Our model-making club runs open days where visitors, many of them children, handle and pose small toy robots.
We want a set of three posable humanoid robot figures that members can build and mend themselves.

1. Volume is 20 sets a year. Our workshop has desktop plastic printers, a small lathe and mill, a saw and hand tools.
2. The three figures share one body and differ in their heads. Any head must go on any body by hand.
3. Each figure stands unaided, 130 to 180 mm tall including anything on its head. The three stand side by side on a shelf 320 mm wide, and each can be picked up alone.
4. A figure weighs no more than 120 g.
5. Figures are posed by hand, with no motors, batteries or wiring. Head and waist turn all the way round. Arms swing all the way round and lift sideways to level. Legs swing forward to level. Elbows and knees bend at least 80°. With straight legs spread 15° each, both soles lie flat.
6. A figure holds any balanced pose, including a level arm or leg, with a 5 g accessory in each fist. It may stay in that pose for months.
7. Each fist takes the common accessory handle, 5 mm square, and keeps hold of it upside down.
8. Each figure shows several contrasting colours, which must not rub or flake off.
9. Use is indoors, at 10 to 35 °C.
10. A damaged arm or leg can be exchanged without tools.

---

**What a pose asks of the joints**

1. I plan for 75 g a figure, 225 g a set, and check the loads at 100 g in case many pieces print solid.
   - Arm: a 5 g accessory 57.1 mm from the arm's ball asks 0.049 N × 57.1 mm = 2.8 N mm. With the arm's own weight a level arm asks about 6 N mm.
   - Leg: a level leg asks about 15 N mm.
   - Ankle: a standing figure tips once its centre of mass passes the toe, 19 mm ahead of the ankle. So one ankle carries at most about 1 N × 19 mm = 19 N mm.
   - Standing on one leg: the hip ball carries 1 N × 18.4 mm = 18 N mm. With the other leg held out level to the side, and the standing toe turned in for balance, it carries 18 + 15 = 33 N mm. In a deep crouch the weight can lie 33.5 mm × sin 23° + 17 mm = 30 mm behind the knee, which asks up to 30 N mm until the knee rests on its stop at 90°. Bending 60° forward in a half crouch, with arms and free leg stretched ahead, loads the hip swivel and the hip ball alike. Trunk, head and arms, an estimated 0.6 N at 38 mm from the hip, ask 0.6 N × 38 mm × sin 60° = 20 N mm, the arms' reach 2 × 6 = 12 and the leg 15 × sin (108° − 60°) = 11, together about 43 N mm.

**Eighteen joints, and why shoulders and hips have two each**

2. One ball at each shoulder would be simplest. But a 10 mm ball on a 7 mm neck, in a cup that reaches its equator, tilts only 90° − asin(3.5/5) = 46°. The arm must reach 90°. I therefore put a swivelling block between body and limb. The block is a fork, open outward and downward, so the limb's ball tilts far in one plane, and the swivel turns that plane. Hips work the same way.

3. Neck and ankles are single balls, elbows and knees are hinges, and waist and wrists are swivels. That makes eighteen joints. Left and right limbs use the same pieces.

**Holding a pose with printed plastic**

4. Screwed joints could be tightened, but 18 × 3 × 20 = 1,080 joints a year would each need a screw, and visitors would need a screwdriver. A stiff press fit of 0.1 mm loses all its grip if a part prints 0.1 mm small. I use long, soft springs that are part of the printed pieces. The seated part bends them 0.3 to 0.55 mm, so the same error takes only part of the grip. Every joint clicks together, which also gives the exchange of heads and limbs.

5. There are three kinds of grip. With friction at 0.35:
   - **Balls** (10 mm, neck 7 mm) lie on the rims of two countersinks. At the ankle a 9.8 N pinch gives 13.2 N square to the ball, so it slips at 2 × 0.35 × 13.2 × 3.36 = 31 N mm. At the hip 9.8 N gives 12.6 N, and fore and aft the rims rub 4.47 mm from the axis on average: 2 × 0.35 × 12.6 × 4.47 = 39 N mm.
   - **Hinges** have a 45° cone on each side. At the knee 7 N gives 9.9 N on the cone: 2 × 0.35 × 9.9 × 3.5 = 24 N mm.
   - **Swivels** are grooved pegs. A tongue presses a V-shaped saddle into the groove, which also keeps the peg in. At the shoulder: 0.35 × 7.2 × (1.41 × 2.95 + 3.25) = 18.7 N mm, of which I count on 18.

6. Torques in N mm, as weight asks / joint slips at / joint slips at with a part 0.1 mm small in radius. All are estimates still to be tested.
   - Neck 1 / 4.7 / 3.2
   - Waist 7 / 15 / 7.8
   - Shoulder swivel 6 / 18 / 9.5
   - Arm ball 6 / 12 / 7.7
   - Elbow 3 / 8.2 / 4.4
   - Wrist 1 / 3.1 / 1
   - Hip swivel 43 / 29 / 16
   - Hip ball 33 / 28 / 19 sideways, 43 / 39 / 26 fore and aft
   - Knee 30 / 24 / 13
   - Ankle 19 / 31 / 21

**Finding room for long springs**

7. In a shoulder or hip block, each cheek runs out to the block's end and folds back inside to the ball. This gives a long spring in a block only 15.5 mm long.

8. The pelvis is 16 mm wide and takes a 7.7 mm peg from each side. One shared tongue would let one peg lift the saddle off the other, so each hip has its own C-shaped tongue.

9. The shin is a channel whose thin walls are the knee's spring. If they gripped the ankle too, each joint would disturb the other. A separate U-shaped fork inside the shin grips the ankle ball. The shin's sloping front cuts part of the seat's rim away, so a 42° sill under the ball holds it in.

10. The fist's hole is 5.2 mm square. A springy finger narrows it to 4.7 mm and so bends 0.3 mm against a 5 mm handle.

**Material, process and colour**

11. Moulding would need tools for more than twenty shapes, each made 20 to 120 times a year. Filament printing needs none and makes the folded springs in one piece. I choose PETG because it bears the estimated 0.7 to 1.1 % strain of the click and springs back.

12. Printing sets the shapes:
    - The tongues, the forearm's cheeks and the ankle fork lie so that they bend mainly along the layers. The blocks' cheeks and the shin's walls are loaded partly across them.
    - Upper arms, thighs, feet and neck studs stand upright, so that their balls print clean.
    - Shoulder and hip blocks stand on a cut corner, with the peg at 45°, so it prints round without support.
    - The waist and wrist pegs print lying down, each with a flat that rests on a support.

13. Paint would wear at every joint. Each colour is a piece of its own instead: visor, belly plate, toe cap and limbs in coloured filament. The ankle rod is trim, cut from 1.75 mm filament.

**Making list, for one figure**

- 27 printed pieces and 2 cut rods, 29 in all.
- 10 glued joints in cyanoacrylate: visor, belly plate, chest, neck stud, and two each of toe cap, ankle rod and ankle fork.
- No bought parts except filament and glue. No cables or hoses.
- For each spool, print a trial joint and set the slicer's size compensation from it.

**Assembly and service**

1. Glue the ten joints and let them cure before any joint is clicked together.
2. Click each thigh into its shin from behind, and the foot into the ankle fork from below.
3. Push the hip blocks into the pelvis and click in the legs from the side.
4. Click each upper arm into its forearm from above, and push in the fist.
5. Push the shoulder blocks into the chest and click in the arms.
6. Push the trunk onto the waist peg, then click on the head.

For service, pull the limb off at its ball and click on another.

A head or fist pulled off the same way can choke a toddler. Heads must come off by hand, so the club has to keep the figures from children under three, with a member at the table.

**Check against the brief**

The firmer knee, hip swivel and hip ball, and the firmer or more closely sized wrist, waist and ankle (6), aren't in the model below yet and hold up its release; the rule for toddlers must stand before the first open day.

1. 20 sets with the club's machines: met, with printers, a saw and glue. 20 × 225 g = 4.5 kg of filament a year is about 87 g a week, little for one printer.
2. Shared body, exchangeable heads: met. All three heads have the same socket for the 7 mm ball, and its jaws pinch with at most 2.3 × 0.7/0.4 = 4 N in the click, which a hand overcomes.
3. Height: met, 153 to 160 mm in the display stance and 161 mm with straight legs and the antenna. Shelf: met, about 282 mm across the outer forearms. The figures are not joined. Standing: met. In the display stance the hips are at least 10 mm inside the soles' front and back ends.
4. Mass: met by estimate at 75 g, and still met at 100 g. To be weighed.
5. Movement: met. Head, waist and shoulders turn 360°, arms lift to 110°, legs swing to 108°, elbows bend 94° and knees 90°. The ankles roll 17° with the toes level. With the legs spread 15°, hanging arms must be moved clear of the thighs.
6. Holding a pose: not met in some poses on one leg. A deep crouch asks 30 N mm of a knee that slips at 24 just short of its stop. Bending forward asks 43 N mm of a hip swivel that slips at 29 and a hip ball that slips at 39, and a leg held out to the side asks 33 N mm of a hip ball that slips at 28. All three springs must grip harder; their size, the added strain in the click and the stress they then carry for months have to be worked out. All other poses: to be tested, both at once and after months. With a part 0.1 mm small the wrist has no margin and the waist and ankle about a tenth, before any spring relaxes. So these springs must grip harder too, or the pieces be held closer to size, before release.
7. Handle: the size is met; the grip upside down, an estimated 3 N, is to be tested.
8. Colours: met, they go right through.
9. Indoor temperature: met for the material, as PETG softens only near 80 °C; creep at 35 °C is to be tested.
10. Limb exchange: arms and legs click off at a ball, but that a hand's pull is enough isn't shown. The hip's cheeks pinch with 9.8 × 0.7/0.4 = 17 N each as the ball leaves, and a firmer spring adds to that. The pull has to be worked out with the new spring.

**Weak spots**

- A print error of 0.25 mm in radius would leave several joints slack, hence the trial joint.
- The wrist has no margin left if its peg is 0.1 mm small in radius. With such an error the knee and hip swivel, as drawn, hold less than half of what weight can ask. The print flats also weaken waist and wrist at some angles. All this stays open: the new springs must be sized with it counted in.
- The hip springs carry an estimated 11 to 12 MPa at their hot spots and will relax, fastest in the first weeks; the grip left after months is still open (6). The seats' rims will bed in by some hundredths of a millimetre.
- A hanging arm and the legs get in each other's way, so for a hip ball's full range the arm must be raised and the other leg swung back.
- With the toe pointed more than 44° − 2 × 17° = 10° down, the ankle can't roll its full 17°.

design.py (build123d, millimetres) builds the pieces and their assembly, and ends with product, the parts list, where each made piece names the folder of its shop programs. Its other words: bodies: what moves as one, the first standing still; joins: how the copies of a body hold; joints: a tree, each at 0 in the pose drawn; stops: copies that meet at the end of a range; order: each copy with the way it comes from, and how far; show: about six seconds of the product at work; carries: the load of its use; yearly: how many are made in a year; spec: the ratings, loads, sizes and flows of such a product; drives: what moves each axis; tools: tool points with their payload. Part 1 of 2:

FILE: design.py
"""Posable printed mecha figure, a set of three: one body, three heads, eighteen friction joints each."""

from collections import defaultdict, namedtuple
from math import cos, hypot, radians, sin, sqrt, tan

from build123d import *


# Fits, each for one side
GLUE = 0.15  # round a glued shank
RUN = 0.15  # round a peg that turns
GAP = 0.3  # between faces that pass each other
SLIT, SWING, ROOF = 0.6, 1.4, 0.9  # round a springy tongue, behind its tip, and over one that stands on the printer's bed
LEAD = 0.4  # lead-in at the mouths of bores and pockets

# Skeleton
SPACING = 95.4  # from figure to figure
SHOULDER_RISE = 43.5  # hip swivel to shoulder swivel
BALL_OUT = 10.4  # a block's inner face to its ball
HIP_DROP = 3.2  # hip swivel to hip ball
UPPER_ARM = 24.5  # arm ball to elbow
FOREARM = 25.2  # elbow to wrist
THIGH = 32.2  # hip ball to knee
SHIN = 33.5  # knee to ankle ball
ANKLE_HEIGHT = 17.5
NECK_RISE = 5.6  # top of the chest to neck ball

# Ranges, from the straight figure to where the links meet
NECK_TILT, NECK_NOD = 11, 14
ARM_IN, ARM_OUT, ARM_PLAY = 15, 110, 2
ELBOW_BACK, ELBOW_BEND = 5.5, 94
HIP_SWING = 108
HIP_IN, HIP_OUT, HIP_PITCH = 17, 115, 15
KNEE_BEND = 90
TOE_UP, ANKLE_ROLL, ANKLE_TWIST = 23, 17, 30
TOE_DOWN, HEEL_ROLL = 44, 2  # the shin's heel meets the foot so many degrees sooner for each degree of roll
ARM_UP, LEG_BACK = -90, 60  # a hanging arm and the two legs are in each other's way, and are moved aside so far for a ball's whole range
PAYLOAD = 5  # grams in each fist

# Every joint clicks together: a solid ball, cone or peg, printed on its link, is gripped by springs of its own in the next link. The springs are drawn free, into what they grip.
CATCH = 0.3  # a cheek bends so much further while its ball or cone clicks in or out
# The springs are long and soft, so that a part 0.1 off its size takes or adds only part of their grip. With a modulus of 2000 MPa and a friction of 0.35:
#   joint                      neck  waist  shoulder   arm  elbow  wrist  hip swivel   hip  knee  ankle
#   travel                      0.4    0.5       0.5  0.35    0.3    0.4        0.55   0.4   0.3    0.4
#   grip, N                     2.3    5.4       7.2   4.4    3.3    1.9          11   9.8     7    9.8
#   slips at, N mm              4.7     15        18    12    8.2    3.1          29    28    24     31
#   0.1 under in radius, N mm   3.2    7.8       9.5   7.7    4.4      1          16    19    13     21
#   weight asks, N mm             1      7         6     6      3      1          15    15     6     19
#   peak when seated, MPa         9      9         8     9     10      9          11    12     9      9
#   peak in the click, %        0.7      1       0.7     1    0.7      1         1.1   1.1     1    0.9
SEAT_WALL, SEAT_RELIEF = 60, 0.2  # a seat is a steep countersink, which grips its ball or cone on the rim alone; the least room over its floor

# Swivels. A tapered tongue presses a V-shaped saddle into a groove of the peg, and the peg against the far side of a full-length bore.
# Sizes: the peg's diameter and length and the place of its groove; the tongue's distance from the axis, its thickness at root and tip, its length from root to saddle, its reach in front of the axis, and how far the peg bends it
Peg = namedtuple("Peg", "d length groove")
Tongue = namedtuple("Tongue", "inner t tip length reach travel")
WAIST_PEG, WAIST_TONGUE = Peg(9, 13, 6), Tongue(6.4, 2.3, 0.9, 14.5, 5, 0.5)
SHOULDER_PEG, SHOULDER_TONGUE = Peg(6.5, 10, 4.4), Tongue(5, 2.2, 1, 15.4, 7.5, 0.5)
WRIST_PEG, WRIST_TONGUE = Peg(5.5, 8.4, 3.6), Tongue(6.1, 1.9, 1, 12, 2.6, 0.4)
PAD_W, PAD_CROWN, PAD_VEE, PAD_LIP = 4, 20, 45, 0.6  # a saddle's length, the slope of its crowned flanks, how far round the peg each bears, and how far it runs on
PAD_PLAY, PAD_FLOOR = 0.2, 0.05  # how far it tips toward the mouth as its tongue bends, and the room between its floor and the peg before that (the groove, once it is seated, if the peg has a flat)
GROOVE_W, GROOVE_RAMP, GROOVE_D = 1.4, 30, 0.3  # the groove's floor, the slope of its sides and its depth
PEG_NOSE = 1.2  # length of the lead-in
PEG_FLAT = 38  # half the angle of the flat on which the waist's and the wrist's peg are printed; it faces the saddle, whose flanks bear on the round to each side of it, and whose floor takes over while it turns past a flank. The other pegs are round

# Each hip peg has a C-shaped tongue of its own in the back of the pelvis, which runs from the top, round the bore, to a saddle under the peg.
HIP_PEG, HIP_TRAVEL = Peg(6.5, 7.7, 3.6), 0.55
BOW_SLIT = 1.2  # between the two tongues
BOW_ROOT, BOW_TIP, BOW_TOP = 4.9, -2.8, 7.4  # y of the root and of the tip, and z of the top, clear of the abdomen
BOW_ARM, BOW_FLOOR, BOW_BACK = (2.4, 3.7), (2.3, 3.5), 4.3  # thickness of the upper arm and of the floor, each at its front and back, and of the back
BOW_BEND, BOW_CORNER = 2.6, 3  # the radius inside and the chamfer outside
BOW_LIP, BOW_POST = -0.4, (3.9, 5.4)  # z at which the bore's rear wall is slit; y of the back of the part below, which backs the saddle, at its top and foot

# Hinges. A 45 degree cone on each side of the upper link turns in a seat in a springy cheek of the lower one.
# Sizes: the cone's radius at its foot, how deep it sits in the cheek, and how far it spreads it
Hinge = namedtuple("Hinge", "r depth travel")
ELBOW = Hinge(3.1, 0.6, 0.3)
KNEE = Hinge(4.1, 0.8, 0.3)

# Ball joints. The ball lies in a seat in each of two cheeks, and comes in along a groove.
# Sizes: the ball, the gap between the free cheeks, how far it spreads each, the length and depth of the lead-in to the groove, the catch, and the slope of a sill on the seat's way out
Socket = namedtuple("Socket", "ball gap travel flare catch sill", defaults=(CATCH, None))
BALL = 10
ARM_SOCKET = Socket(BALL, 7.2, 0.35, (2, 0.9))
HIP_SOCKET = Socket(BALL, 7, 0.4, (2, 0.9))
ANKLE_SOCKET = Socket(BALL, 6.6, 0.4, (0.3, 0.3), 0.7, 42)  # the shin's chin cuts the rim short, so a sill under the ball is the catch
NECK_SOCKET = Socket(7, 4.6, 0.4, (2.5, 0.9))
STEM = 7
HIP_NECK, HIP_COLLAR = 5.8, 0.7  # the neck above the collar
NECK_STEM = (4.2, 5.2)  # the stem's diameter at the ball and at the chest
NECK_TONGUE, NECK_JAW = Tongue(3.9, 1.4, 0.9, 12, 2.8, NECK_SOCKET.travel), 3  # one each side of the ball, and how far their jaws reach above it
NECK_BASE = (9, 15, 3.5)  # its length and height
NECK_RECESS, NECK_DISH = 1.5, 1  # depths of the notch under the chin and of the dish under the head
ROD_D, ROD_LENGTH, ROD_DROP = 1.75, 17.5, 6.2

# Pelvis, from the hip swivel
PELVIS_W, PELVIS_BOTTOM, PELVIS_TOP = 16, -4.7, 7.9
PELVIS_FRONT, PELVIS_BACK = 8, 16
PELVIS_BEVEL, PELVIS_EDGE = 2, 1.5

# Abdomen and its plate, from the waist
ABDOMEN_W, ABDOMEN_H, ABDOMEN_CORNER, ABDOMEN_BEVEL = 25, 22.1, 3.8, 1.75
ABDOMEN_D = 16
TENON_W, TENON_D, TENON_H = 9.6, 12, 4
PLATE_T = 2.4
PLATE_BEVEL = 1.6
RING_Z, RING_W, RING_H, RING_BAND, RING_CORNER = 12, 13.6, 18, 2.5, 2.1
RING_BRIDGE, RING_SPLIT = 1, 2.4  # a bridge's width, and where the two on the left meet the panel
RIB_H = 2.1

# Chest, from its underside
CHEST_W, CHEST_H, CHEST_BEVEL = 42.5, 18, 1.75
CHEST_D = 22
TAB_W, TAB_H, TAB_CORNER = 7.9, 3.5, 1.5

# Shoulder and hip blocks, from the swivel at the inner face
BLOCK_L, BLOCK_CORNER, BLOCK_EDGE, BLOCK_BEVEL = 15.5, 5.2, 1.75, 1.5
SHOULDER_BOTTOM, SHOULDER_TOP = -6.1, 6.7
HIP_BOTTOM, HIP_TOP = -7.7, 5
# Each is a fork. A cheek is a leaf that runs from the web to the block's end and folds back inside to the ball's seat, which makes it a long spring.
# Sizes: the depth at the web and at the end, the thickness of the web, of the leaf at its root, beside the ball and at the fold, and of the fold, and the radius between web and leaf
Fork = namedtuple("Fork", "depths web leaf fold bend")
SHOULDER_FORK = Fork((16, 17.6), 1.8, (1.6, 1, 1.1), 2.2, 2)
HIP_FORK = Fork((13.2, 18.8), 2.4, (2.1, 1.1, 1.4), 2, 1.8)
EDGE_LAND, EDGE_END = 0.8, 0.4  # what the bevel along a leaf's edge leaves of its root, and the bevel's depth at the end
WEB_EDGE = 0.7  # the chamfer with which the web begins, as the printer bridges from leaf to leaf
SEAT_BOSS, SEAT_BACK, SEAT_TIP = 3.5, 5.7, 1  # from the ball to the edge of a seat's pad and to its back, and the chamfer at its free end
HIP_FLARE, HIP_RIM = 6.8, 3.1  # half the width of the flare under a hip block, and how far under the ball it begins

# Upper arm, from its ball
ARM_W, ARM_TOP, ARM_EDGE = 9, -7, 1
ARM_D = 9
ARM_PLATE, ARM_PLATE_END = 1, -18
ARM_HEEL = 3.5  # the corner that is cut away behind the elbow

# Forearm, from the elbow
FOREARM_W, FOREARM_TOP, FOREARM_CORNER = 14, 3.6, 1
FOREARM_FRONT, FOREARM_BACK = 6, 7.2  # from the elbow's axis
WRIST_Y = -0.8  # the wrist lies forward of the elbow, to leave room for its tongue
CHEEK_SLOPE = (-1.5, -1.9)  # the sloped front of a cheek: y at its top, z at its foot
SCOOP_KNEE, SCOOP_END = -7.6, -17.8
SCOOP_FLOOR = ARM_D / 2 + GAP  # the web's face
CHEEK_SLIT, CHEEK_ROOT = 0.6, -17.5  # a slit along each side of the scoop, and where it ends: it frees the cheek as a long spring that bends along the layers
ELBOW_LEDGE = 4.4  # how far a ledge at the top of each cheek reaches behind the arm, as the stop when straight
LEDGE_DRAFT = 20  # the slope of a ledge's face: a forced arm spreads the cheeks and clicks out, where it would jam on a square face

# Fist, from the wrist
FIST_W, FIST_TOP, FIST_END = 10.4, -2.2, -12.8
FIST_D = 10
CUFF_W, CUFF_D = 8.5, 9.4
HANDLE, HANDLE_Z = 5, -7.4  # the 5 mm accessory handle
HANDLE_PLAY, HANDLE_GRIP = 0.1, 0.3  # round the handle, and how far it bends the finger in the fist
FINGER_T, FINGER_W, FINGER_TIP = 0.9, 5, 2  # the finger's thickness and width, and the height of its tip, which presses with 3 N
FINGER_CREST = (2, 3.5)  # where the tip's two ramps end, from the back of the fist

# Thigh, from its ball
THIGH_W, THIGH_TOP, THIGH_BEVEL = 14.4, -6.2, 1.3
THIGH_D = 12
THIGH_CROWN, THIGH_SLOPE = 7.4, 50
THIGH_END, THIGH_CORNER = 5.4, 3.4  # under the knee

# Shin, from the knee
SHIN_W, SHIN_TOP, SHIN_END, SHIN_BEVEL = 21.6, 5.7, -36, 2.9
SHIN_D = 20
SHIN_BROW, SHIN_CHIN, SHIN_CHIN_Y = 3.3, -27.2, -3
SHIN_CORNER = 3.5  # behind the knee
SHIN_WEB, SHIN_WALL, CHIN_WEB = 1.3, 1.5, 1  # the front wall and the sides, which are the knee's spring, and the chin
SHIN_HOLLOW, SHIN_FOLD = -9, 0.5  # the sides are hollowed from here down; the bevel between them and the front wall
KNEE_GUSSET, KNEE_LEDGE = 3.5, (3, 3)  # the stops on each cheek: z at which the front one's face begins, and the rear one's width and height
GUARD_TOP, GUARD_CORNER = 7.3, 2.4
SLOT_W, SLOT_H, SLOT_Z = 3.8, 10.5, -13.6
SLOT_RIB, SLOT_DEPTH = 1.3, (5, 10)  # the slot's walls: their thickness, and their depth at top and bottom
PORT_D, PORT_Z = 3, -18  # the 3 mm accessory port
ARCH_DIP = 30  # the arch that shows the ankle ball points down by this angle

# Ankle fork, from the ankle ball: a U inside the shin, whose base and tapered legs are the ankle's spring. Its key is glued between two ribs.
CLIP_W, CLIP_TIP_W, CLIP_D = 14.4, 12.8, 15.6  # its width at base and jaws, and its depth
CLIP_BASE, CLIP_ROOT, CLIP_NECK, CLIP_BEND = 2.6, 2.4, 1.4, 1.6  # thickness of the base and of a leg at root and jaw, and the radius between them
CLIP_KEY, CLIP_KEY_END = 2.6, 5.8  # the key's width, and z of its end
CLIP_RIB, CLIP_RIB_TOP, CLIP_RIB_BACK = 1.8, 9.8, 2  # a rib's thickness, z of its top and y of its back

# Foot, from the ankle ball
FOOT_W, FOOT_H, FOOT_BEVEL, FOOT_LIP = 25, 9.6, 2.3, 1.8
FOOT_TOE, FOOT_HEEL, FOOT_RAKE = -19, 17, 5
TOE_W, TOE_H = 12, 5.8
TOE_D = 5
LUG_W, LUG_TOP = 3.3, -0.6
LUG_FRONT, LUG_CREST = -12, -6.3

# Heads, from the neck ball
HEAD_W, HEAD_BOTTOM, HEAD_CORNER = 21.2, -4.5, 3.5
HEAD_D = 18
LOW_TOP, TALL_TOP, VISOR_TOP = 14.2, 16.6, 9.4
FOREHEAD, FACE_BEVEL, CHIN_EDGE = 3.2, 1.8, 0.7
VISOR_PROUD, VISOR_BEVEL = 0.9, 2.75
VISOR_SEAT, VISOR_INNER = 0.9, 1.5
BAND_BOTTOM, MASK_BOTTOM, SLIT_BOTTOM = 1.3, -1.3, 4.1
MOUTH_W, MOUTH_TOP, MOUTH_CHIN = 7.2, 3, -2.8
MOUTH_PROUD = 1.6
ANTENNA_X, ANTENNA_W, ANTENNA_H = -5.2, 3.6, 7.2
ANTENNA_D = 5
JAW_BEVEL = 5.3
SLIT_D = 4.2
KEY_W, KEY_D = 6, 1.2  # behind the narrow visor and the toe cap

# Stance, in degrees. Legs: hip blocks forward, thighs forward with the shins upright, legs out, each toe out. Arms: out, elbows bent, each twisted outward. The right limb comes first.
WIDE = dict(legs=(15, 6, 9.9, (1, -8)), arms=(7.9, 15, (-7, -8)), hip="Hip block")
CLOSE = dict(legs=(0, 6, 5.1, (9, 3)), arms=(6.5, 15, (4, 2)), hip="Dark hip block")
FIGURES = {
    "A": dict(x=-SPACING, head="Antenna head", visor="Band visor", **WIDE),
    "B": dict(x=0, head="Tall head", visor="Narrow visor", **CLOSE),
    "C": dict(x=SPACING, head="Mask head", visor="Mask visor", **WIDE),
}

ON = (Align.CENTER, Align.CENTER, Align.MIN)
UNDER = (Align.CENTER, Align.CENTER, Align.MAX)
THROUGH = 30
ADD, CUT, KEEP = Mode.ADD, Mode.SUBTRACT, Mode.INTERSECT

# Forks: the cheeks pinch along z, and the ball or cone leaves along x.
ARM_SEATS = Plane((BALL_OUT, 0, 0), x_dir=(1, 0, 0), z_dir=(0, -1, 0))
HIP_SEATS = Plane((BALL_OUT, 0, -HIP_DROP), x_dir=(1, 0, 0), z_dir=(0, -1, 0))
KNEE_SEATS = Plane((0, 0, 0), x_dir=(0, 1, 0), z_dir=(1, 0, 0))
ELBOW_SEATS = Plane((0, 0, 0), x_dir=(0, 0, 1), z_dir=(1, 0, 0))
HANGING_SEATS = Plane((0, 0, 0), x_dir=(0, 0, -1), z_dir=(1, 0, 0))  # neck and ankle

# A block lies as it is printed, on its cut corner: the peg rises at 45 degrees, round and without a support.
SHOULDER_LIE, HIP_LIE = Rot(0, 45, 0), Rot(0, 135, 0)


def outline(plane, points):
    """A polygon sketched on a plane."""
    with BuildSketch(plane) as sketch:
        with BuildLine():
            Polyline(*points, close=True)
        make_face()
    return sketch.sketch


def rectangle(plane, w, d):
    with BuildSketch(plane) as sketch:
        Rectangle(w, d)
    return sketch.sketch


def both_sides(half):
    """The whole of an outline that is symmetric about its second axis."""
    return [*half, *[(-u, v) for u, v in reversed(half) if u]]


def prism(plane, points, start, end, mode=ADD):
    """A polygon extruded along its plane's normal, from start to end."""
    extrude(outline(plane.offset(start), points), amount=end - start, dir=plane.z_dir, mode=mode)


def block(x, y, z, mode=ADD):
    """A box between pairs of faces; one number is a width about the middle."""
    spans = [sorted(s) if isinstance(s, tuple) else (-s / 2, s / 2) for s in (x, y, z)]
    with Locations(tuple(low for low, _ in spans)):
        Box(*[high - low for low, high in spans], align=Align.MIN, mode=mode)


def lengthwise(plane):
    """The plane through a plane's x and its normal."""
    return Plane(plane.origin, x_dir=plane.x_dir, z_dir=-plane.y_dir)


def turned(points, plane=Plane.XY, mode=ADD):
    """A half section (radius, height) revolved about a plane's normal."""
    revolve(outline(lengthwise(plane), points), Axis(plane.origin, plane.z_dir), mode=mode)


def shifted(plane, x):
    return Plane(plane.origin + plane.x_dir * x, x_dir=plane.x_dir, z_dir=plane.z_dir)


def pocket(plane, w, d, depth):
    """The room for a glued block of w by d, sunk along a plane's normal, with a lead-in."""
    w, d = w + 2 * GLUE, d + 2 * GLUE
    with Locations(plane):
        Box(w, d, depth, align=ON, mode=CUT)
    loft([rectangle(plane, w + 2 * LEAD, d + 2 * LEAD), rectangle(plane.offset(LEAD), w, d)], ruled=True, mode=CUT)


# Joints


def grooved_peg(plane, peg, flat=False):
    """A peg along a plane's normal: round, or with a flat toward the plane's x."""
    r, floor, ramp = peg.d / 2, GROOVE_W / 2, GROOVE_D / tan(radians(GROOVE_RAMP))
    groove = [(r, peg.groove - floor - ramp), (r - GROOVE_D, peg.groove - floor), (r - GROOVE_D, peg.groove + floor), (r, peg.groove + floor + ramp)]
    with BuildPart(mode=Mode.PRIVATE) as pin:
        turned([(0, 0), (r + GAP, 0), (r, GAP), *groove, (r, peg.length - PEG_NOSE), (r - LEAD, peg.length), (0, peg.length)])
        if flat:
            block((r * cos(radians(PEG_FLAT)), peg.d), THROUGH, THROUGH, CUT)
    add(plane * pin.part)


def peg_bore(plane, peg):
    """The bore for a peg. All its play lies toward the plane's x."""
    r, end = peg.d / 2 + RUN, peg.length + GAP
    turned([(0, 0), (r + LEAD, 0), (r, LEAD), (r, end - PEG_NOSE), (r - LEAD, end), (0, end)], shifted(plane, RUN), CUT)


def free_tongue(plane, tongue, at, jaw, span, beside=ROOF):
    """A tongue that runs along a plane's normal from its root to z = at, with a slit round it and round its jaw: (x of the jaw's face, z of its ends). beside is the slit along its two edges."""
    (face, start, end), root, outer = jaw, at + tongue.length, tongue.inner + tongue.t
    neck = outer - tongue.tip
    room = [(tongue.inner - SLIT, root), (neck - SLIT, end + SLIT), (face - SLIT, end + SLIT), (face - SLIT, start - SLIT), (outer + SWING, start - SLIT), (outer + SLIT, root)]
    prism(lengthwise(plane), room, -span[1] - beside, -span[0] + beside, CUT)
    prism(lengthwise(plane), [(tongue.inner, root), (neck, end), (neck, start), (outer, start), (outer, root)], -span[1], -span[0])


def saddle_face(peg, travel):
    """From a peg's axis to the face of its free saddle."""
    return (peg.d / 2 - GROOVE_D) * cos(radians(PAD_VEE)) - PAD_LIP * sin(radians(PAD_VEE)) - travel


def saddle_vee(plane, peg, travel, at, flat=False):
    """The notch of a saddle that lies toward a plane's x, with the crests of its flanks at z = at. For a peg with a flat, its floor is a third crest in the groove."""
    crest, rise, vee = peg.d / 2 - GROOVE_D, PAD_W / 2 * tan(radians(PAD_CROWN)), radians(PAD_VEE)
    sections = []
    for z, r in ((at - PAD_W / 2, crest + rise), (at, crest), (at + PAD_W / 2, crest + rise)):
        apex, floor = r / cos(vee) - travel, (r - travel if flat else peg.d / 2) + PAD_FLOOR
        sections.append(outline(plane.offset(z), [(x, y * (apex - x) / tan(vee)) for x, y in ((floor, -1), (floor, 1), (-peg.d, 1), (-peg.d, -1))]))
    loft(sections, ruled=True, mode=CUT)


def peg_socket(plane, peg, tongue, back=None, flat=False):
    """A bore with its tongue, and on that the saddle that runs in the peg's groove. With back, the tongue reaches to the piece's back at that y, to stand on the printer's bed."""
    at, face = peg.groove + PAD_PLAY, saddle_face(peg, tongue.travel)
    start, end = at - PAD_W / 2, at + PAD_W / 2
    span = (-tongue.reach, tongue.reach) if back is None else (-tongue.reach, back) if back > 0 else (back, tongue.reach)
    peg_bore(plane, peg)
    free_tongue(plane, tongue, at, (face, start, end), span, ROOF if back else SLIT)
    with BuildPart(mode=Mode.PRIVATE) as saddle:
        block((face, tongue.inner + tongue.t), span, (start, end))
        saddle_vee(Plane.XY, peg, tongue.travel, at, flat)
    add(plane * saddle.part)


def countersink(rim, face, floor, wall=SEAT_WALL):
    """Half the section (radius, height) of a seat."""
    return [(0, face), (rim, face), (rim - (floor - face) / tan(radians(wall)), floor), (0, floor)]


def cone_section(hinge, width, inward=0):
    """Half the section (radius, height) of a link's two cones, each moved inward by so much."""
    foot, high = width / 2 - inward, GAP + hinge.travel + hinge.depth
    return [(0, -foot - high), (hinge.r - high, -foot - high), (hinge.r, -foot), (hinge.r, foot), (hinge.r - high, foot + high), (0, foot + high)]


def cone_seats(seats, hinge, width, run):
    """In two cheeks: the seats for a link's cones, and the grooves to them, which deepen toward the cheeks' edge at x = run."""
    face = width / 2 + GAP
    seat = countersink(hinge.r - GAP - hinge.travel, face, face + hinge.travel + hinge.depth + SEAT_RELIEF)
    for way in (-1, 1):
        turned([(r, way * z) for r, z in seat], seats, CUT)
    way = Plane(seats.origin, x_dir=seats.y_dir, z_dir=seats.x_dir)
    steps = [(0, hinge.travel + CATCH), (hinge.r - hinge.depth, hinge.travel + CATCH), (run, hinge.travel)]
    loft([outline(way.offset(x), both_sides(cone_section(hinge, width, inward)[1:-1])) for x, inward in steps], ruled=True, mode=CUT)


def ball_seats(seats, socket, run):
    """In two cheeks: room for a ball, its seats, and the grooves to them, which flare toward the cheeks' edge at x = run."""
    r, (long, deep) = socket.ball / 2, socket.flare
    seat = sqrt(r**2 - (socket.gap / 2 + socket.travel) ** 2), socket.gap / 2, r - socket.travel + SEAT_RELIEF
    with BuildPart(mode=Mode.PRIVATE) as cheek:
        turned(countersink(*seat))
        if socket.sill:
            block((0, socket.ball), THROUGH, THROUGH, CUT)
            turned(countersink(*seat, socket.sill))
        turned([(0, 0), (r, 0), (r, run - long), (r + deep, run), (0, run)], Plane((0, 0, -socket.travel - socket.catch), x_dir=(0, 0, -1), z_dir=(1, 0, 0)))
        block(THROUGH, THROUGH, (socket.gap / 2, socket.ball), KEEP)
    with BuildPart(mode=Mode.PRIVATE) as room:
        Sphere(r + GAP, rotation=(0, 90, 0))
        turned([(0, 0), (r + GAP, 0), (r + GAP, run - long), (r + GAP + deep, run), (0, run)], Plane.YZ)
        block(THROUGH, THROUGH, socket.gap, KEEP)
    add([seats * room.part, seats * cheek.part, seats * (Rot(180, 0, 0) * cheek.part)], mode=CUT)


def make_neck_stud():
    floor, (top, foot) = -NECK_RISE - NECK_RECESS, (d / 2 for d in NECK_STEM)
    with BuildPart() as part:
        block(*NECK_BASE[:2], (floor - NECK_BASE[2], floor))
        chamfer(part.edges().group_by(Axis.Z)[0], LEAD)
        turned([(0, floor), (foot + NECK_RECESS, floor), (foot, -NECK_RISE), (top, -NECK_SOCKET.ball / 2), (top, 0), (0, 0)])
        Sphere(NECK_SOCKET.ball / 2)
    return part.part


def make_ankle_rod():
    with BuildPart() as part:
        Cylinder(ROD_D / 2, ROD_LENGTH, rotation=(0, 90, 0))
    return part.part


# Trunk


def make_pelvis():
    w, front, back = PELVIS_W / 2, -PELVIS_FRONT, PELVIS_BACK
    hollow, roof, floor = back - BOW_BACK, [BOW_TOP - t for t in BOW_ARM], [PELVIS_BOTTOM + t for t in BOW_FLOOR]
    post = BOW_LIP - SLIT
    with BuildPart() as part:
        bow = [(back - BOW_CORNER, PELVIS_BOTTOM), (back, PELVIS_BOTTOM + BOW_CORNER), (back, BOW_TOP - BOW_CORNER), (back - BOW_CORNER, BOW_TOP), (BOW_ROOT + PELVIS_TOP - BOW_TOP, BOW_TOP)]
        prism(Plane.YZ, [(front, PELVIS_TOP), (front, PELVIS_BOTTOM + PELVIS_EDGE), (front + PELVIS_EDGE, PELVIS_BOTTOM), *bow, (BOW_ROOT, PELVIS_TOP)], -w, w)
        prism(Plane.XY, both_sides([(w - PELVIS_BEVEL, front), (w, front + PELVIS_BEVEL), (w, back)]), PELVIS_BOTTOM, PELVIS_TOP, KEEP)
        # The hollow and the slit that free the bow, and the slit that parts it into a tongue for each hip
        slit = [(BOW_TIP - SLIT, 0), (BOW_TIP - SLIT, PELVIS_BOTTOM), (BOW_TIP, PELVIS_BOTTOM), (BOW_TIP, post), (BOW_POST[0], post), (BOW_POST[1], floor[0])]
        with BuildSketch(Plane.YZ) as gap:
            Polygon(*slit, (hollow, floor[1]), (hollow, roof[1]), (BOW_ROOT, roof[0]), (BOW_ROOT, BOW_LIP), (0, BOW_LIP), align=None)
            fillet(gap.vertices().group_by(Axis.X)[-1], BOW_BEND)
            fillet(gap.vertices().sort_by_distance((BOW_ROOT, roof[0]))[0], PELVIS_EDGE)
        extrude(amount=w, both=True, mode=CUT)
        block(BOW_SLIT, (BOW_ROOT, back), (PELVIS_BOTTOM, PELVIS_TOP), CUT)
        block(BOW_SLIT, (BOW_TIP, back), (PELVIS_BOTTOM, BOW_LIP), CUT)
        for side in (-1, 1):
            mouth = Plane((side * w, 0, 0), x_dir=(0, 0, -1), z_dir=(-side, 0, 0))
            peg_bore(mouth, HIP_PEG)
            with BuildPart():
                at = side * (w - HIP_PEG.groove)
                block((at - PAD_W / 2, at + PAD_W / 2), (BOW_TIP, BOW_POST[0]), (PELVIS_BOTTOM, post))
                saddle_vee(mouth, HIP_PEG, HIP_TRAVEL, HIP_PEG.groove)
                block((side * BOW_SLIT / 2, side * (w - LEAD)), (BOW_TIP, BOW_POST[0]), (PELVIS_BOTTOM, -HIP_PEG.d / 2 - PAD_FLOOR))
        grooved_peg(Plane((0, 0, PELVIS_TOP)), WAIST_PEG, flat=True)
    return part.part


def ring_windows():
    """The four parts of the ring on the belly; bridges between them hold the middle panel."""
    w, h, c = RING_W / 2, RING_H / 2, RING_CORNER
    a, b, s = w - RING_BAND, h - RING_BAND, RING_BRIDGE / sqrt(2)
    mitre = RING_BAND - c / 2
    top = [(c - w, h), (w - c, h), (a + mitre - s / 2, b + mitre + s / 2), (a - s, b), (-a, b), (-a, RING_SPLIT + s), (-w, RING_SPLIT + s + RING_BAND), (-w, h - c)]
    left = [(-w, RING_SPLIT - s + RING_BAND), (-a, RING_SPLIT - s)]
    right = [(a, b - s), (a + mitre + s / 2, b + mitre - s / 2), (w, h - c)]
    flipped = lambda points: [(x, -z) for x, z in reversed(points)]
    return [[(x, z + RING_Z) for x, z in points] for points in (top, flipped(top), left + flipped(left), right + flipped(right))]


def abdomen_outline(inset):
    w, corner = ABDOMEN_W / 2 - inset, ABDOMEN_CORNER + inset * tan(radians(22.5))
    return both_sides([(w - corner, 0), (w, corner), (w, ABDOMEN_H)])


def make_abdomen():
    d = ABDOMEN_D / 2
    with BuildPart() as part:
        steps = [(-d, ABDOMEN_BEVEL), (ABDOMEN_BEVEL - d, 0), (d - ABDOMEN_BEVEL, 0), (d, ABDOMEN_BEVEL)]
        loft([outline(Plane.XZ.offset(y), abdomen_outline(inset)) for y, inset in steps], ruled=True)
        with BuildSketch(Plane.XZ.offset(d)):
            for points in ring_windows():
                Polygon(*points, align=None)
            offset(amount=-GLUE, kind=Kind.INTERSECTION)
        extrude(amount=RIB_H, dir=(0, -1, 0))
        top = ABDOMEN_H + TENON_H
        prism(Plane.XZ, both_sides([(TENON_W / 2, ABDOMEN_H), (TENON_W / 2, top - LEAD), (TENON_W / 2 - LEAD, top)]), -d, TENON_D - d)
        peg_socket(Plane.XY, WAIST_PEG, WAIST_TONGUE, d, flat=True)
    return part.part


def make_abdomen_plate():
    back = ABDOMEN_D / 2
    with BuildPart() as part:
        steps = [(back, ABDOMEN_BEVEL), (back + PLATE_T - PLATE_BEVEL, ABDOMEN_BEVEL), (back + PLATE_T, ABDOMEN_BEVEL + PLATE_BEVEL)]
        loft([outline(Plane.XZ.offset(y), abdomen_outline(inset)) for y, inset in steps], ruled=True)
        for points in ring_windows():
            prism(Plane.XZ, points, back, back + PLATE_T, CUT)
    return part.part


CHEST_Z = PELVIS_TOP + ABDOMEN_H


def make_chest():
    w, tab = CHEST_W / 2, CHEST_W / 2 - TAB_W
    with BuildPart() as part:
        prism(Plane.XZ, both_sides([(tab, 0), (tab, -TAB_H), (w, -TAB_H), (w, CHEST_H)]), -CHEST_D / 2, CHEST_D / 2)
        faces = part.faces().sort_by(Axis.Y)
        chamfer(faces[0].edges() + faces[-1].edges(), CHEST_BEVEL)
        for side in (-1, 1):
            prism(Plane.XZ, [(side * tab, TAB_CORNER - TAB_H), (side * tab, -TAB_H), (side * (tab + TAB_CORNER), -TAB_H)], -CHEST_D, CHEST_D, CUT)
            peg_socket(Plane((side * w, 0, SHOULDER_RISE - CHEST_Z), x_dir=(0, 0, -1), z_dir=(-side, 0, 0)), SHOULDER_PEG, SHOULDER_TONGUE, -side * CHEST_D / 2)
        pocket(Plane((0, (ABDOMEN_D - TENON_D) / 2, 0)), TENON_W, TENON_D, TENON_H + GAP)
        top = Plane((0, 0, CHEST_H), x_dir=(1, 0, 0), z_dir=(0, 0, -1))
        loft([rectangle(top, HEAD_W + 2 * NECK_DISH, HEAD_D), rectangle(top.offset(NECK_DISH), HEAD_W, HEAD_D - 2 * NECK_DISH)], ruled=True, mode=CUT)  # room for the head to tilt
        block(NECK_BASE[0] + 2 * GLUE, (-CHEST_D / 2, 0), (CHEST_H - NECK_RECESS, CHEST_H), CUT)
        pocket(top.offset(NECK_DISH), *NECK_BASE[:2], NECK_RECESS - NECK_DISH + NECK_BASE[2])
    return part.part


def fork_block(fork, socket, flat, bevelled, peg):
    """A fork with its peg. flat and bevelled are the heights of its plain face and of the one with the cut corner."""
    way, (d, end) = (1 if bevelled > flat else -1), (depth / 2 for depth in fork.depths)
    face = lambda x: d + (end - d) * x / BLOCK_L
    side = [(0, flat + way * BLOCK_EDGE), (BLOCK_EDGE, flat), (BLOCK_L, flat), (BLOCK_L, bevelled - way * BLOCK_CORNER), (BLOCK_L - BLOCK_CORNER, bevelled), (0, bevelled)]
    prism(Plane.XZ, side, -THROUGH, THROUGH)
    sections = [both_sides([(face(x), flat), (face(x), bevelled - way * BLOCK_EDGE), (face(x) - edge, bevelled)]) for x, edge in zip((0, BLOCK_L), (fork.leaf[0] - EDGE_LAND, EDGE_END))]
    loft([outline(Plane.YZ.offset(x), points) for x, points in zip((0, BLOCK_L), sections)], ruled=True, mode=KEEP)
    for y in (-1, 1):
        prism(Plane.XY, [(0, y * (d - BLOCK_BEVEL)), (BLOCK_BEVEL, y * face(BLOCK_BEVEL)), (0, y * end)], -THROUGH, THROUGH, CUT)
    seat, fold = BALL_OUT - SEAT_BOSS, BLOCK_L - fork.fold
    leaf = [(x, face(x) - t) for x, t in zip((fork.web, BALL_OUT, fold), fork.leaf)]
    pad = [(fold, SEAT_BACK), (seat + 2 * SEAT_TIP, SEAT_BACK), (seat, SEAT_BACK - SEAT_TIP), (seat, socket.gap / 2), (BLOCK_L, socket.gap / 2)]
    with BuildSketch() as gap:
        Polygon(*[(x, -y) for x, y in leaf + pad], *reversed(leaf + pad), align=None)
        fillet(gap.vertices().group_by(Axis.X)[0], fork.bend)
        fillet(gap.vertices().group_by(Axis.X)[-2], 0.45 * (leaf[-1][1] - SEAT_BACK))
    extrude(gap.sketch, amount=THROUGH, both=True, mode=CUT)
    bridge = leaf[0][1] - fork.bend / 2
    prism(Plane.XZ, [(fork.web - WEB_EDGE, bevelled), (fork.web + WEB_EDGE, bevelled - way * 2 * WEB_EDGE), (fork.web + WEB_EDGE, bevelled)], -bridge, bridge, CUT)
    grooved_peg(Plane((0, 0, 0), x_dir=(0, 1, 0), z_dir=(-1, 0, 0)), peg)


def make_shoulder_block():
    with BuildPart() as part:
        with BuildPart(mode=Mode.PRIVATE) as upright:
            fork_block(SHOULDER_FORK, ARM_SOCKET, SHOULDER_TOP, SHOULDER_BOTTOM, SHOULDER_PEG)
            ball_seats(ARM_SEATS, ARM_SOCKET, BLOCK_L - BALL_OUT)
        add(SHOULDER_LIE * upright.part)
    return part.part


def make_hip_block():
    with BuildPart() as part:
        with BuildPart(mode=Mode.PRIVATE) as upright:
            fork_block(HIP_FORK, HIP_SOCKET, HIP_BOTTOM, HIP_TOP, HIP_PEG)
            prism(Plane.YZ, both_sides([(HIP_FLARE, HIP_BOTTOM), (HIP_SOCKET.gap / 2, -HIP_DROP - HIP_RIM)]), 0, BLOCK_L, CUT)  # room for the thigh to tilt
            ball_seats(HIP_SEATS, HIP_SOCKET, BLOCK_L - BALL_OUT)
        add(HIP_LIE * upright.part)
    return part.part


# Limbs


def make_upper_arm():
    w, d = ARM_W / 2, ARM_D / 2
    end = -UPPER_ARM - d  # its square front corner stops the elbow against the forearm's web
    with BuildPart() as part:
        top = both_sides([(d, ARM_TOP - ARM_EDGE), (d - ARM_EDGE, ARM_TOP)])
        prism(Plane.YZ, [(-d, end), (d - ARM_HEEL, end), (d, end + ARM_HEEL), *top], -w, w)
        for side in (-1, 1):
            foot = both_sides([(d, ARM_PLATE_END), (d, ARM_TOP - ARM_EDGE), (d - ARM_EDGE, ARM_TOP)])
            crest = both_sides([(d - ARM_PLATE, ARM_PLATE_END + ARM_PLATE), (d - ARM_PLATE, ARM_TOP - ARM_EDGE), (d - ARM_EDGE - ARM_PLATE / 2, ARM_TOP - LEAD)])
            loft([outline(Plane.YZ.offset(side * w), foot), outline(Plane.YZ.offset(side * (w + ARM_PLATE)), crest)], ruled=True)
        Cylinder(STEM / 2, -ARM_TOP, align=UNDER)
        Sphere(BALL / 2)
        turned(cone_section(ELBOW, ARM_W), Plane.YZ.shift_origin((0, 0, -UPPER_ARM)))
    return part.part


def make_forearm():
    w, d, room = FOREARM_W / 2, FOREARM_FRONT, ARM_W / 2 + GAP
    with BuildPart() as part:
        prism(Plane.YZ, [(-d, -FOREARM), (FOREARM_BACK, -FOREARM), (FOREARM_BACK, FOREARM_TOP), (CHEEK_SLOPE[0], FOREARM_TOP), (-d, CHEEK_SLOPE[1])], -w, w)
        chamfer(part.edges().filter_by(Axis.Y).group_by(Axis.Z)[0], FOREARM_CORNER)
        scoop = [(-d, SCOOP_END), (SCOOP_FLOOR, SCOOP_KNEE), (SCOOP_FLOOR, FOREARM_TOP), (-d, FOREARM_TOP)]
        prism(Plane.YZ, scoop, -room, room, CUT)
        with BuildSketch(Plane.XZ):
            with Locations(*[(side * (room - CHEEK_SLIT / 2), CHEEK_ROOT / 2) for side in (-1, 1)]):
                SlotOverall(-CHEEK_ROOT, CHEEK_SLIT, rotation=90)
            Polygon(*both_sides([(room, -SLIT), (room, 0), (room - ELBOW_LEDGE, 0), (room - ELBOW_LEDGE, FOREARM_TOP)]), align=None)  # the web ends under the ledges
        extrude(amount=THROUGH, both=True, mode=CUT)
        edge, tip = ARM_W / 2 - ELBOW.travel, room - ELBOW_LEDGE  # the draft begins where the arm's edge stands between the spread cheeks
        prism(Plane.XY, both_sides([(edge, SCOOP_FLOOR), (tip, SCOOP_FLOOR + (edge - tip) * tan(radians(LEDGE_DRAFT)))]), 0, FOREARM_TOP, CUT)
        cone_seats(ELBOW_SEATS, ELBOW, ARM_W, FOREARM_TOP)
        peg_socket(Plane((0, WRIST_Y, -FOREARM), x_dir=(0, 1, 0), z_dir=(0, 0, 1)), WRIST_PEG, WRIST_TONGUE, flat=True)
        block(SLIT, (WRIST_Y, FOREARM_BACK), (-FOREARM, WRIST_PEG.groove + PAD_PLAY - PAD_W / 2 - SLIT - FOREARM), CUT)  # the slit runs out at the wrist, so that a blade can clear it
    return part.part


def make_fist():
    hole, d = HANDLE / 2 + HANDLE_PLAY, FIST_D / 2
    outer, wide = hole + FINGER_T, hole + FINGER_T + SLIT
    back = Plane((0, d, HANDLE_Z), x_dir=(1, 0, 0), z_dir=(0, -1, 0))
    square = lambda low, high, left, right: [(left, low), (right, low), (right, high), (left, high)]
    with BuildPart() as part:
        block(FIST_W, FIST_D, (FIST_END, FIST_TOP))
        block(CUFF_W, CUFF_D, (FIST_TOP, 0))
        grooved_peg(Plane((0, 0, 0), x_dir=(0, 1, 0), z_dir=(0, 0, 1)), WRIST_PEG, flat=True)
        # An L-shaped finger lines the hole's floor and one side at the back, and presses its tip on the handle
        room = square(-wide, hole, -hole, wide)
        loft([outline(back, room), outline(back.offset(FINGER_W + SLIT), room), outline(back.offset(FINGER_W + SLIT + wide - hole), square(-hole, hole, -hole, hole))], ruled=True, mode=CUT)
        prism(back, [(-hole, -outer), (outer, -outer), (outer, FINGER_TIP / 2), (hole, FINGER_TIP / 2), (hole, -hole), (-hole, -hole)], 0, FINGER_W)
        steps = [(0, hole + LEAD), (LEAD, hole), (FIST_D - LEAD, hole), (FIST_D, hole + LEAD)]
        loft([rectangle(back.offset(y), 2 * half, 2 * half) for y, half in steps], ruled=True, mode=CUT)
        tip = HANDLE - hole - HANDLE_GRIP
        prism(Plane.XY, [(hole, d - LEAD), *[(tip, d - y) for y in FINGER_CREST], (hole, d - FINGER_W)], HANDLE_Z - FINGER_TIP / 2, HANDLE_Z + FINGER_TIP / 2)
    return part.part


def make_thigh():
    d, crown, end = THIGH_D / 2, THIGH_CROWN / 2, -THIGH - THIGH_END
    brow = THIGH_TOP - (d - crown) * tan(radians(THIGH_SLOPE))
    neck, collar = HIP_NECK / 2, THIGH_TOP + HIP_COLLAR
    with BuildPart() as part:
        prism(Plane.YZ, both_sides([(d - THIGH_CORNER, end), (d, end + THIGH_CORNER), (d, brow), (crown, THIGH_TOP)]), -THIGH_W / 2, THIGH_W / 2)
        faces = part.faces().sort_by(Axis.X)
        chamfer(faces[0].edges() + faces[-1].edges(), THIGH_BEVEL)
        turned([(0, THIGH_TOP), (STEM / 2, THIGH_TOP), (STEM / 2, collar), (neck, collar + STEM / 2 - neck), (neck, 0), (0, 0)])
        Sphere(BALL / 2)
        turned(cone_section(KNEE, THIGH_W), Plane.YZ.shift_origin((0, 0, -THIGH)))
    return part.part


def behind_chin(distance, y, z):
    """A line so far behind the shin's sloping chin: its point at this y, and its point at this z."""
    run, drop = SHIN_CHIN_Y + SHIN_D / 2, SHIN_CHIN - SHIN_END
    start = distance * hypot(run, drop) / drop - SHIN_D / 2
    return [(y, SHIN_CHIN - (y - start) * drop / run), (start + (SHIN_CHIN - z) * run / drop, z)]


def make_shin():
    w, d, thigh, room, brow = SHIN_W / 2, SHIN_D / 2, THIGH_D / 2, THIGH_W / 2 + GAP, SHIN_TOP - SHIN_BROW
    web, (ledge_w, ledge_h) = SHIN_WEB - d, KNEE_LEDGE
    top, bottom = SLOT_Z + SLOT_H / 2, SLOT_Z - SLOT_H / 2
    with BuildPart() as part:
        side = [(-d, SHIN_BROW), (brow - d, SHIN_TOP), (d - SHIN_CORNER, SHIN_TOP), (d, SHIN_TOP - SHIN_CORNER), (d, SHIN_END), (SHIN_CHIN_Y, SHIN_END), (-d, SHIN_CHIN)]
        prism(Plane.YZ, side, -w, w)  # the square heel meets the foot before the rod is reached
        faces = part.faces().sort_by(Axis.X)
        chamfer(faces[0].edges() + faces[-1].edges(), SHIN_BEVEL)
        # A channel, open to the back, with bevelled corners. Its sides are hollowed, so that they twist as the knee spreads them
        wall, deep = SHIN_WALL + GAP, w - SHIN_WALL - room
        with BuildPart(mode=CUT):
            prism(Plane.YZ, [(-d, SHIN_TOP), (-d, SHIN_BROW), (web, SHIN_BROW), *behind_chin(CHIN_WEB, web, SHIN_END), (d, SHIN_END), (d, SHIN_TOP)], -room, room)
            for way in (-1, 1):
                panels = [[(web + SHIN_FOLD + i, SHIN_HOLLOW - i), *behind_chin(wall + i, web + SHIN_FOLD + i, SHIN_END + wall + i), (d - wall - i, SHIN_END + wall + i), (d - wall - i, SHIN_HOLLOW - i)] for i in (0, deep)]
                loft([outline(Plane.YZ.offset(way * x), points) for x, points in zip((room, room + deep), panels)], ruled=True)
                prism(Plane.XY, [(way * room, web), (way * room, web + SHIN_FOLD), (way * (room - SHIN_FOLD), web)], SHIN_CHIN, SHIN_BROW, CUT)
        guard = [(room, SHIN_BROW), (room, GUARD_TOP - GUARD_CORNER), (room - GUARD_CORNER, GUARD_TOP)]
        prism(Plane.XZ, both_sides(guard), -web, d)
        # The thigh stops on a gusset in each corner behind the guard when straight, and on a ledge of each cheek at a right angle
        for way in (-1, 1):
            sections = [(y, [(room - GUARD_CORNER, foot), (room, foot), *guard[1:]]) for y, foot in ((web, 0), (-thigh, KNEE_GUSSET))]
            loft([outline(Plane.XZ.offset(-y), [(way * x, z) for x, z in points]) for y, points in sections], ruled=True)
            prism(Plane.XY, [(way * room, ledge_w), (way * (room - ledge_w), 2 * ledge_w), (way * (room - ledge_w), d), (way * room, d)], -thigh - ledge_h, -thigh)
        prism(Plane.YZ, [(web, top + 3 * SLOT_RIB), (SLOT_DEPTH[0] - d, top), (SLOT_DEPTH[1] - d, bottom), (web, bottom)], -SLOT_W / 2 - SLOT_RIB, SLOT_W / 2 + SLOT_RIB)
        block(SLOT_W, SHIN_D, (bottom, top), CUT)
        with Locations((0, PORT_D / 2, PORT_Z)):
            Cylinder(PORT_D / 2, SHIN_W, rotation=(0, 90, 0), mode=CUT)
        cone_seats(KNEE_SEATS, KNEE, THIGH_W, d)
        # The ribs and the floor between which the ankle fork's key is glued
        key, ends = CLIP_KEY / 2 + GLUE, (CLIP_KEY_END - SHIN, CLIP_RIB_TOP - SHIN)
        block(2 * (key + CLIP_RIB), (web - CHIN_WEB / 2, CLIP_RIB_BACK), ends)
        prism(Plane.XY, both_sides([(key, -CLIP_D / 2), (key, CLIP_RIB_BACK - LEAD), (key + LEAD, CLIP_RIB_BACK)]), *ends, CUT)
        with Locations((0, 0, -SHIN)):
            Cylinder(BALL / 2 + RUN, SHIN_D, rotation=(90 + ARCH_DIP, 0, 0), align=ON, mode=CUT)
    return part.part


def make_ankle_fork():
    top, end, d = SLOT_Z - SLOT_H / 2 - GAP + SHIN, SHIN_END + SHIN, CLIP_D / 2
    w, tip, under, jaw, key = CLIP_W / 2, CLIP_TIP_W / 2, top - CLIP_BASE, ANKLE_SOCKET.gap / 2, CLIP_KEY / 2
    half = [(key - LEAD, CLIP_KEY_END), (key, CLIP_KEY_END + LEAD), (key, under), (w - CLIP_ROOT, under), (tip - CLIP_NECK, SEAT_BOSS + LEAD), (jaw, SEAT_BOSS), (jaw, end), (tip, end), (tip, SEAT_BOSS), (w, top - CLIP_BASE / 2), (w - CLIP_BASE / 2, top)]
    with BuildPart() as part:
        with BuildSketch(Plane.XZ) as profile:
            Polygon(*both_sides(half), align=None)
            bends = profile.vertices().filter_by_position(Axis.Y, under, under).sort_by(Axis.X)
            fillet(bends, CLIP_BEND)
        extrude(amount=d, both=True)
        chin = [(y, z + SHIN) for y, z in behind_chin(CHIN_WEB + GAP, -d, SHIN_END)]
        prism(Plane.YZ, [(-d, top), *chin, (SEAT_BOSS, end), (d, end + d - SEAT_BOSS), (d, top)], -w, w, KEEP)
        ball_seats(HANGING_SEATS, ANKLE_SOCKET, -end)
    return part.part


SOLE, INSTEP = -ANKLE_HEIGHT, FOOT_H - ANKLE_HEIGHT


def toe_outline(play):
    """The toe cap in plan, with the key behind it."""
    back = FOOT_TOE + TOE_D
    return both_sides([(TOE_W / 2 + play, FOOT_TOE), (TOE_W / 2 + play, back), (KEY_W / 2 + play, back), (KEY_W / 2 + play, back + KEY_D + play)])


def make_foot():
    w = FOOT_W / 2
    with BuildPart() as part:
        side = [(FOOT_TOE, SOLE), (FOOT_HEEL, SOLE), (FOOT_HEEL, INSTEP - FOOT_BEVEL), (FOOT_HEEL - FOOT_BEVEL, INSTEP), (FOOT_TOE + FOOT_RAKE, INSTEP), (FOOT_TOE, SOLE + FOOT_LIP)]
        prism(Plane.YZ, side, -w, w)
        prism(Plane.XZ, both_sides([(w, SOLE), (w, INSTEP - FOOT_BEVEL), (w - FOOT_BEVEL, INSTEP)]), -THROUGH, THROUGH, KEEP)
        prism(Plane.XY, toe_outline(GLUE), SOLE, SOLE + TOE_H, CUT)
        prism(Plane.YZ, [(LUG_FRONT, INSTEP), (0, INSTEP), (0, LUG_TOP), (LUG_CREST, LUG_TOP)], -LUG_W / 2, LUG_W / 2)
        Cylinder(STEM / 2, -INSTEP, align=UNDER)
        Sphere(BALL / 2)
        r, stem = ROD_D / 2 + GLUE, STEM / 2
        turned([(0, -stem), (r + GAP, -stem), (r, GAP - stem), (r, stem - GAP), (r + GAP, stem), (0, stem)], Plane.YZ.shift_origin((0, 0, -ROD_DROP)), CUT)
    return part.part


def make_toe_cap():
    with BuildPart() as part:
        prism(Plane.XY, toe_outline(0), SOLE, SOLE + TOE_H)
    return part.part


# Heads


def head_plan(bevel):
    """A head in plan, with this bevel at its front corners."""
    w, d = HEAD_W / 2, HEAD_D / 2
    return both_sides([(w - bevel, -d), (w, bevel - d), (w, d - HEAD_CORNER), (w - HEAD_CORNER, d)])


def neck_socket():
    """Two tongues hang from the crown, and their jaws pinch the neck's ball."""
    for side in (-1, 1):
        span = sorted((-side * NECK_TONGUE.reach, side * HEAD_D / 2))
        free_tongue(Plane((0, 0, 0), x_dir=(side, 0, 0), z_dir=(0, 0, 1)), NECK_TONGUE, 0, (NECK_SOCKET.gap / 2, HEAD_BOTTOM, NECK_JAW), span)
        block((side * NECK_SOCKET.gap / 2, side * (NECK_TONGUE.inner + NECK_TONGUE.t)), (-NECK_TONGUE.reach, HEAD_D / 2), (HEAD_BOTTOM, NECK_JAW))
    ball_seats(HANGING_SEATS, NECK_SOCKET, -HEAD_BOTTOM)


def visor_seat():
    """The plan of the groove's floor that a wrap-round visor lies on, from its right end to its left."""
    w, d = HEAD_W / 2 - VISOR_SEAT, HEAD_D / 2 - VISOR_SEAT
    return [(w, 0), (w, VISOR_INNER - d), (w - VISOR_INNER, -d), (VISOR_INNER - w, -d), (-w, VISOR_INNER - d), (-w, 0)]


def low_head(visor_bottom):
    """The body of the two low heads: stepped temples, a sloped forehead and a groove for the visor."""
    w, d = HEAD_W / 2, HEAD_D / 2
    prism(Plane.XY, head_plan(FACE_BEVEL), HEAD_BOTTOM, LOW_TOP)
    prism(Plane.YZ, [(-d, LOW_TOP - FOREHEAD), (FOREHEAD - d, LOW_TOP), (-d, LOW_TOP)], -w, w, CUT)
    prism(Plane.YZ, [(-d, HEAD_BOTTOM + CHIN_EDGE), (CHIN_EDGE - d, HEAD_BOTTOM), (-d, HEAD_BOTTOM)], -w, w, CUT)
    for side in (-1, 1):
        block((side * w, side * (w - HEAD_CORNER)), (-d, HEAD_CORNER - d), (VISOR_TOP, LOW_TOP), CUT)
    prism(Plane.XY, [*visor_seat(), (-HEAD_W, 0), (-HEAD_W, -HEAD_D), (HEAD_W, -HEAD_D), (HEAD_W, 0)], visor_bottom - GLUE, VISOR_TOP + GLUE, CUT)

def make_antenna_head():
    w, d = HEAD_W / 2, HEAD_D / 2
    temple, mouth = HEAD_CORNER - d, -d - MOUTH_PROUD
    with BuildPart() as part:
        low_head(BAND_BOTTOM)
        for side in (-1, 1):
            prism(Plane.YZ, [(temple, LOW_TOP - FOREHEAD), (temple + FOREHEAD, LOW_TOP), (temple, LOW_TOP)], *sorted((side * w, side * (w - HEAD_CORNER))), CUT)
        prism(Plane.YZ, [(temple, HEAD_BOTTOM), (-d, HEAD_BOTTOM), (mouth, MOUTH_CHIN), (mouth, MOUTH_TOP), (temple, MOUTH_TOP)], -MOUTH_W / 2, MOUTH_W / 2)
        block((ANTENNA_X - ANTENNA_W / 2, ANTENNA_X + ANTENNA_W / 2), (d - ANTENNA_D, d), (LOW_TOP, LOW_TOP + ANTENNA_H))
        neck_socket()
    return part.part


def make_mask_head():
    with BuildPart() as part:
        low_head(MASK_BOTTOM)
        neck_socket()
    return part.part


def narrow_visor_plan(play):
    w, d = HEAD_W / 2, HEAD_D / 2
    front = [(w + play, -d - play)] if play else [(w - HEAD_CORNER, -d), (w, HEAD_CORNER - d)]
    return both_sides([*front, (w + play, SLIT_D - d), (KEY_W / 2 - play, SLIT_D - d), (KEY_W / 2 - play, SLIT_D - KEY_D + play - d)])


def make_tall_head():
    w, d = HEAD_W / 2, HEAD_D / 2
    with BuildPart() as part:
        prism(Plane.XY, head_plan(JAW_BEVEL), HEAD_BOTTOM, SLIT_BOTTOM)
        prism(Plane.XY, head_plan(FACE_BEVEL), SLIT_BOTTOM, TALL_TOP)
        prism(Plane.YZ, [(-d, TALL_TOP - FACE_BEVEL), (FACE_BEVEL - d, TALL_TOP), (-d, TALL_TOP)], -w, w, CUT)
        prism(Plane.XY, narrow_visor_plan(GLUE), SLIT_BOTTOM - GLUE, VISOR_TOP + GLUE, CUT)
        neck_socket()
    return part.part


def make_narrow_visor():
    with BuildPart() as part:
        prism(Plane.XY, narrow_visor_plan(0), SLIT_BOTTOM, VISOR_TOP)
    return part.part


def wrap_visor(bottom):
    w, d = HEAD_W / 2 + VISOR_PROUD, HEAD_D / 2 + VISOR_PROUD
    inside = [(x + (GLUE if x > 0 else -GLUE), y) for x, y in visor_seat()]
    prism(Plane.XY, [*inside, (-w, 0), (-w, VISOR_BEVEL - d), (VISOR_BEVEL - w, -d), (w - VISOR_BEVEL, -d), (w, VISOR_BEVEL - d), (w, 0)], bottom, VISOR_TOP)


def make_band_visor():
    with BuildPart() as part:
        wrap_visor(BAND_BOTTOM)
        block(MOUTH_W + 2 * GLUE, THROUGH, (BAND_BOTTOM, MOUTH_TOP + GLUE), CUT)
    return part.part


def make_mask_visor():
    with BuildPart() as part:
        wrap_visor(MASK_BOTTOM)
    return part.part


# The three figures, limb by limb
DARK, GREY, LIGHT_GREY, WHITE = "#464648", "#868686", "#aaaaaa", "#f2f2f2"
RED, ORANGE_RED, DARK_RED, LIGHT_RED, BRIGHT_RED = "#c1260f", "#c43003", "#a92313", "#fb7058", "#d41004"
MATERIAL = "PETG"  # every piece is printed from this filament, or cut from it
PIECES = {
    "Pelvis": (make_pelvis, ORANGE_RED),
    "Abdomen": (make_abdomen, ORANGE_RED),
    "Abdomen plate": (make_abdomen_plate, DARK),
    "Chest": (make_chest, DARK),
    "Neck stud": (make_neck_stud, DARK),
    "Antenna head": (make_antenna_head, DARK),
    "Tall head": (make_tall_head, DARK),
    "Mask head": (make_mask_head, DARK),
    "Band visor": (make_band_visor, BRIGHT_RED),
    "Narrow visor": (make_narrow_visor, BRIGHT_RED),
    "Mask visor": (make_mask_visor, "#b50903"),
    "Shoulder block": (make_shoulder_block, DARK_RED),
    "Upper arm": (make_upper_arm, DARK),
    "Forearm": (make_forearm, LIGHT_RED),
    "Fist": (make_fist, LIGHT_RED),
    "Hip block": (make_hip_block, GREY),
    "Dark hip block": (make_hip_block, DARK),
    "Thigh": (make_thigh, GREY),
    "Shin": (make_shin, RED),
    "Ankle fork": (make_ankle_fork, RED),
    "Ankle rod": (make_ankle_rod, LIGHT_GREY),
    "Foot": (make_foot, WHITE),
    "Toe cap": (make_toe_cap, LIGHT_GREY),
}

# The glue is cyanoacrylate, on sanded faces. It is kept to visors, trim, the chest's tenon, the neck's base and the ankle forks' keys, and cures before any joint is clicked together.
places, bodies = defaultdict(list), {"B pelvis": []}
joins, joints, stops, tools, order = [], [], [], [], []
X, Y, Z = Vector(1, 0, 0), Vector(0, 1, 0), Vector(0, 0, 1)
SIDES = ((-1, "right"), (1, "left"))


def copy(piece, body, place):
    places[piece].append(place)
    name = f"{piece}-{len(places[piece])}"
    bodies.setdefault(body, []).append(name)
    return name


def along(place, direction):
    """A direction of a placed piece, in the product's frame."""
    return [round(v, 6) for v in (place * Pos(direction)).position - place.position]


def put(name, place, direction, travel):
    return {"put": [name], "from": along(place, direction), "travel": travel}


def group(name, first, *steps):
    order.append({"group": name, "steps": [{"put": [first]}, *steps]})
    return "@" + name


def joint(name, kind, on, place, axis, pair, **words):
    """A joint that clicks together and holds by its spring; the body that it moves bears its name. pair: the piece with the spring, and the one that it grips."""
    joints.append({"name": name, "type": kind, "on": on, "moves": name, "at": list(place.position), "axis": along(place, axis), "holds_by": pair, **words})
    joins.append([*reversed(pair), "snap"])


def span(low, high, posed=0, way=1):
    """A range of the straight figure, counted from the stance."""
    return sorted(round(way * (end - posed), 1) for end in (low, high))


def ball_range(place, to_left, forward, turn):
    """A ball's ranges. It tilts square to whichever of x and y lies less along its axis."""
    x, y, _ = along(place, Z)
    if abs(x) <= abs(y):
        return {"tilt": span(*to_left, way=-1), "lean": forward, "turn": turn}
    return {"tilt": forward, "lean": to_left, "turn": turn}


def ends(name, limits, *pairs):
    stops.extend({"joint": name, "at": at, "between": pair} for at, pair in zip(limits, pairs))


def leg_frames(hips, side, swing, forward, out, toe):
    """Where hip block, thigh, shin and foot of one leg lie."""
    hip = hips * Pos(side * PELVIS_W / 2, 0, 0) * Rot(-swing, 0, 0) * Rot(0, 0, 90 - 90 * side)
    thigh = Pos((hip * Pos(BALL_OUT, 0, -HIP_DROP)).position) * Rot(0, 0, side * toe) * Rot(0, -side * out, 0) * Rot(-forward, 0, 0)
    shin = thigh * Pos(0, 0, -THIGH) * Rot(forward, 0, 0)
    return hip, thigh, shin, Pos((shin * Pos(0, 0, -SHIN)).position) * Rot(0, 0, side * toe / 2)
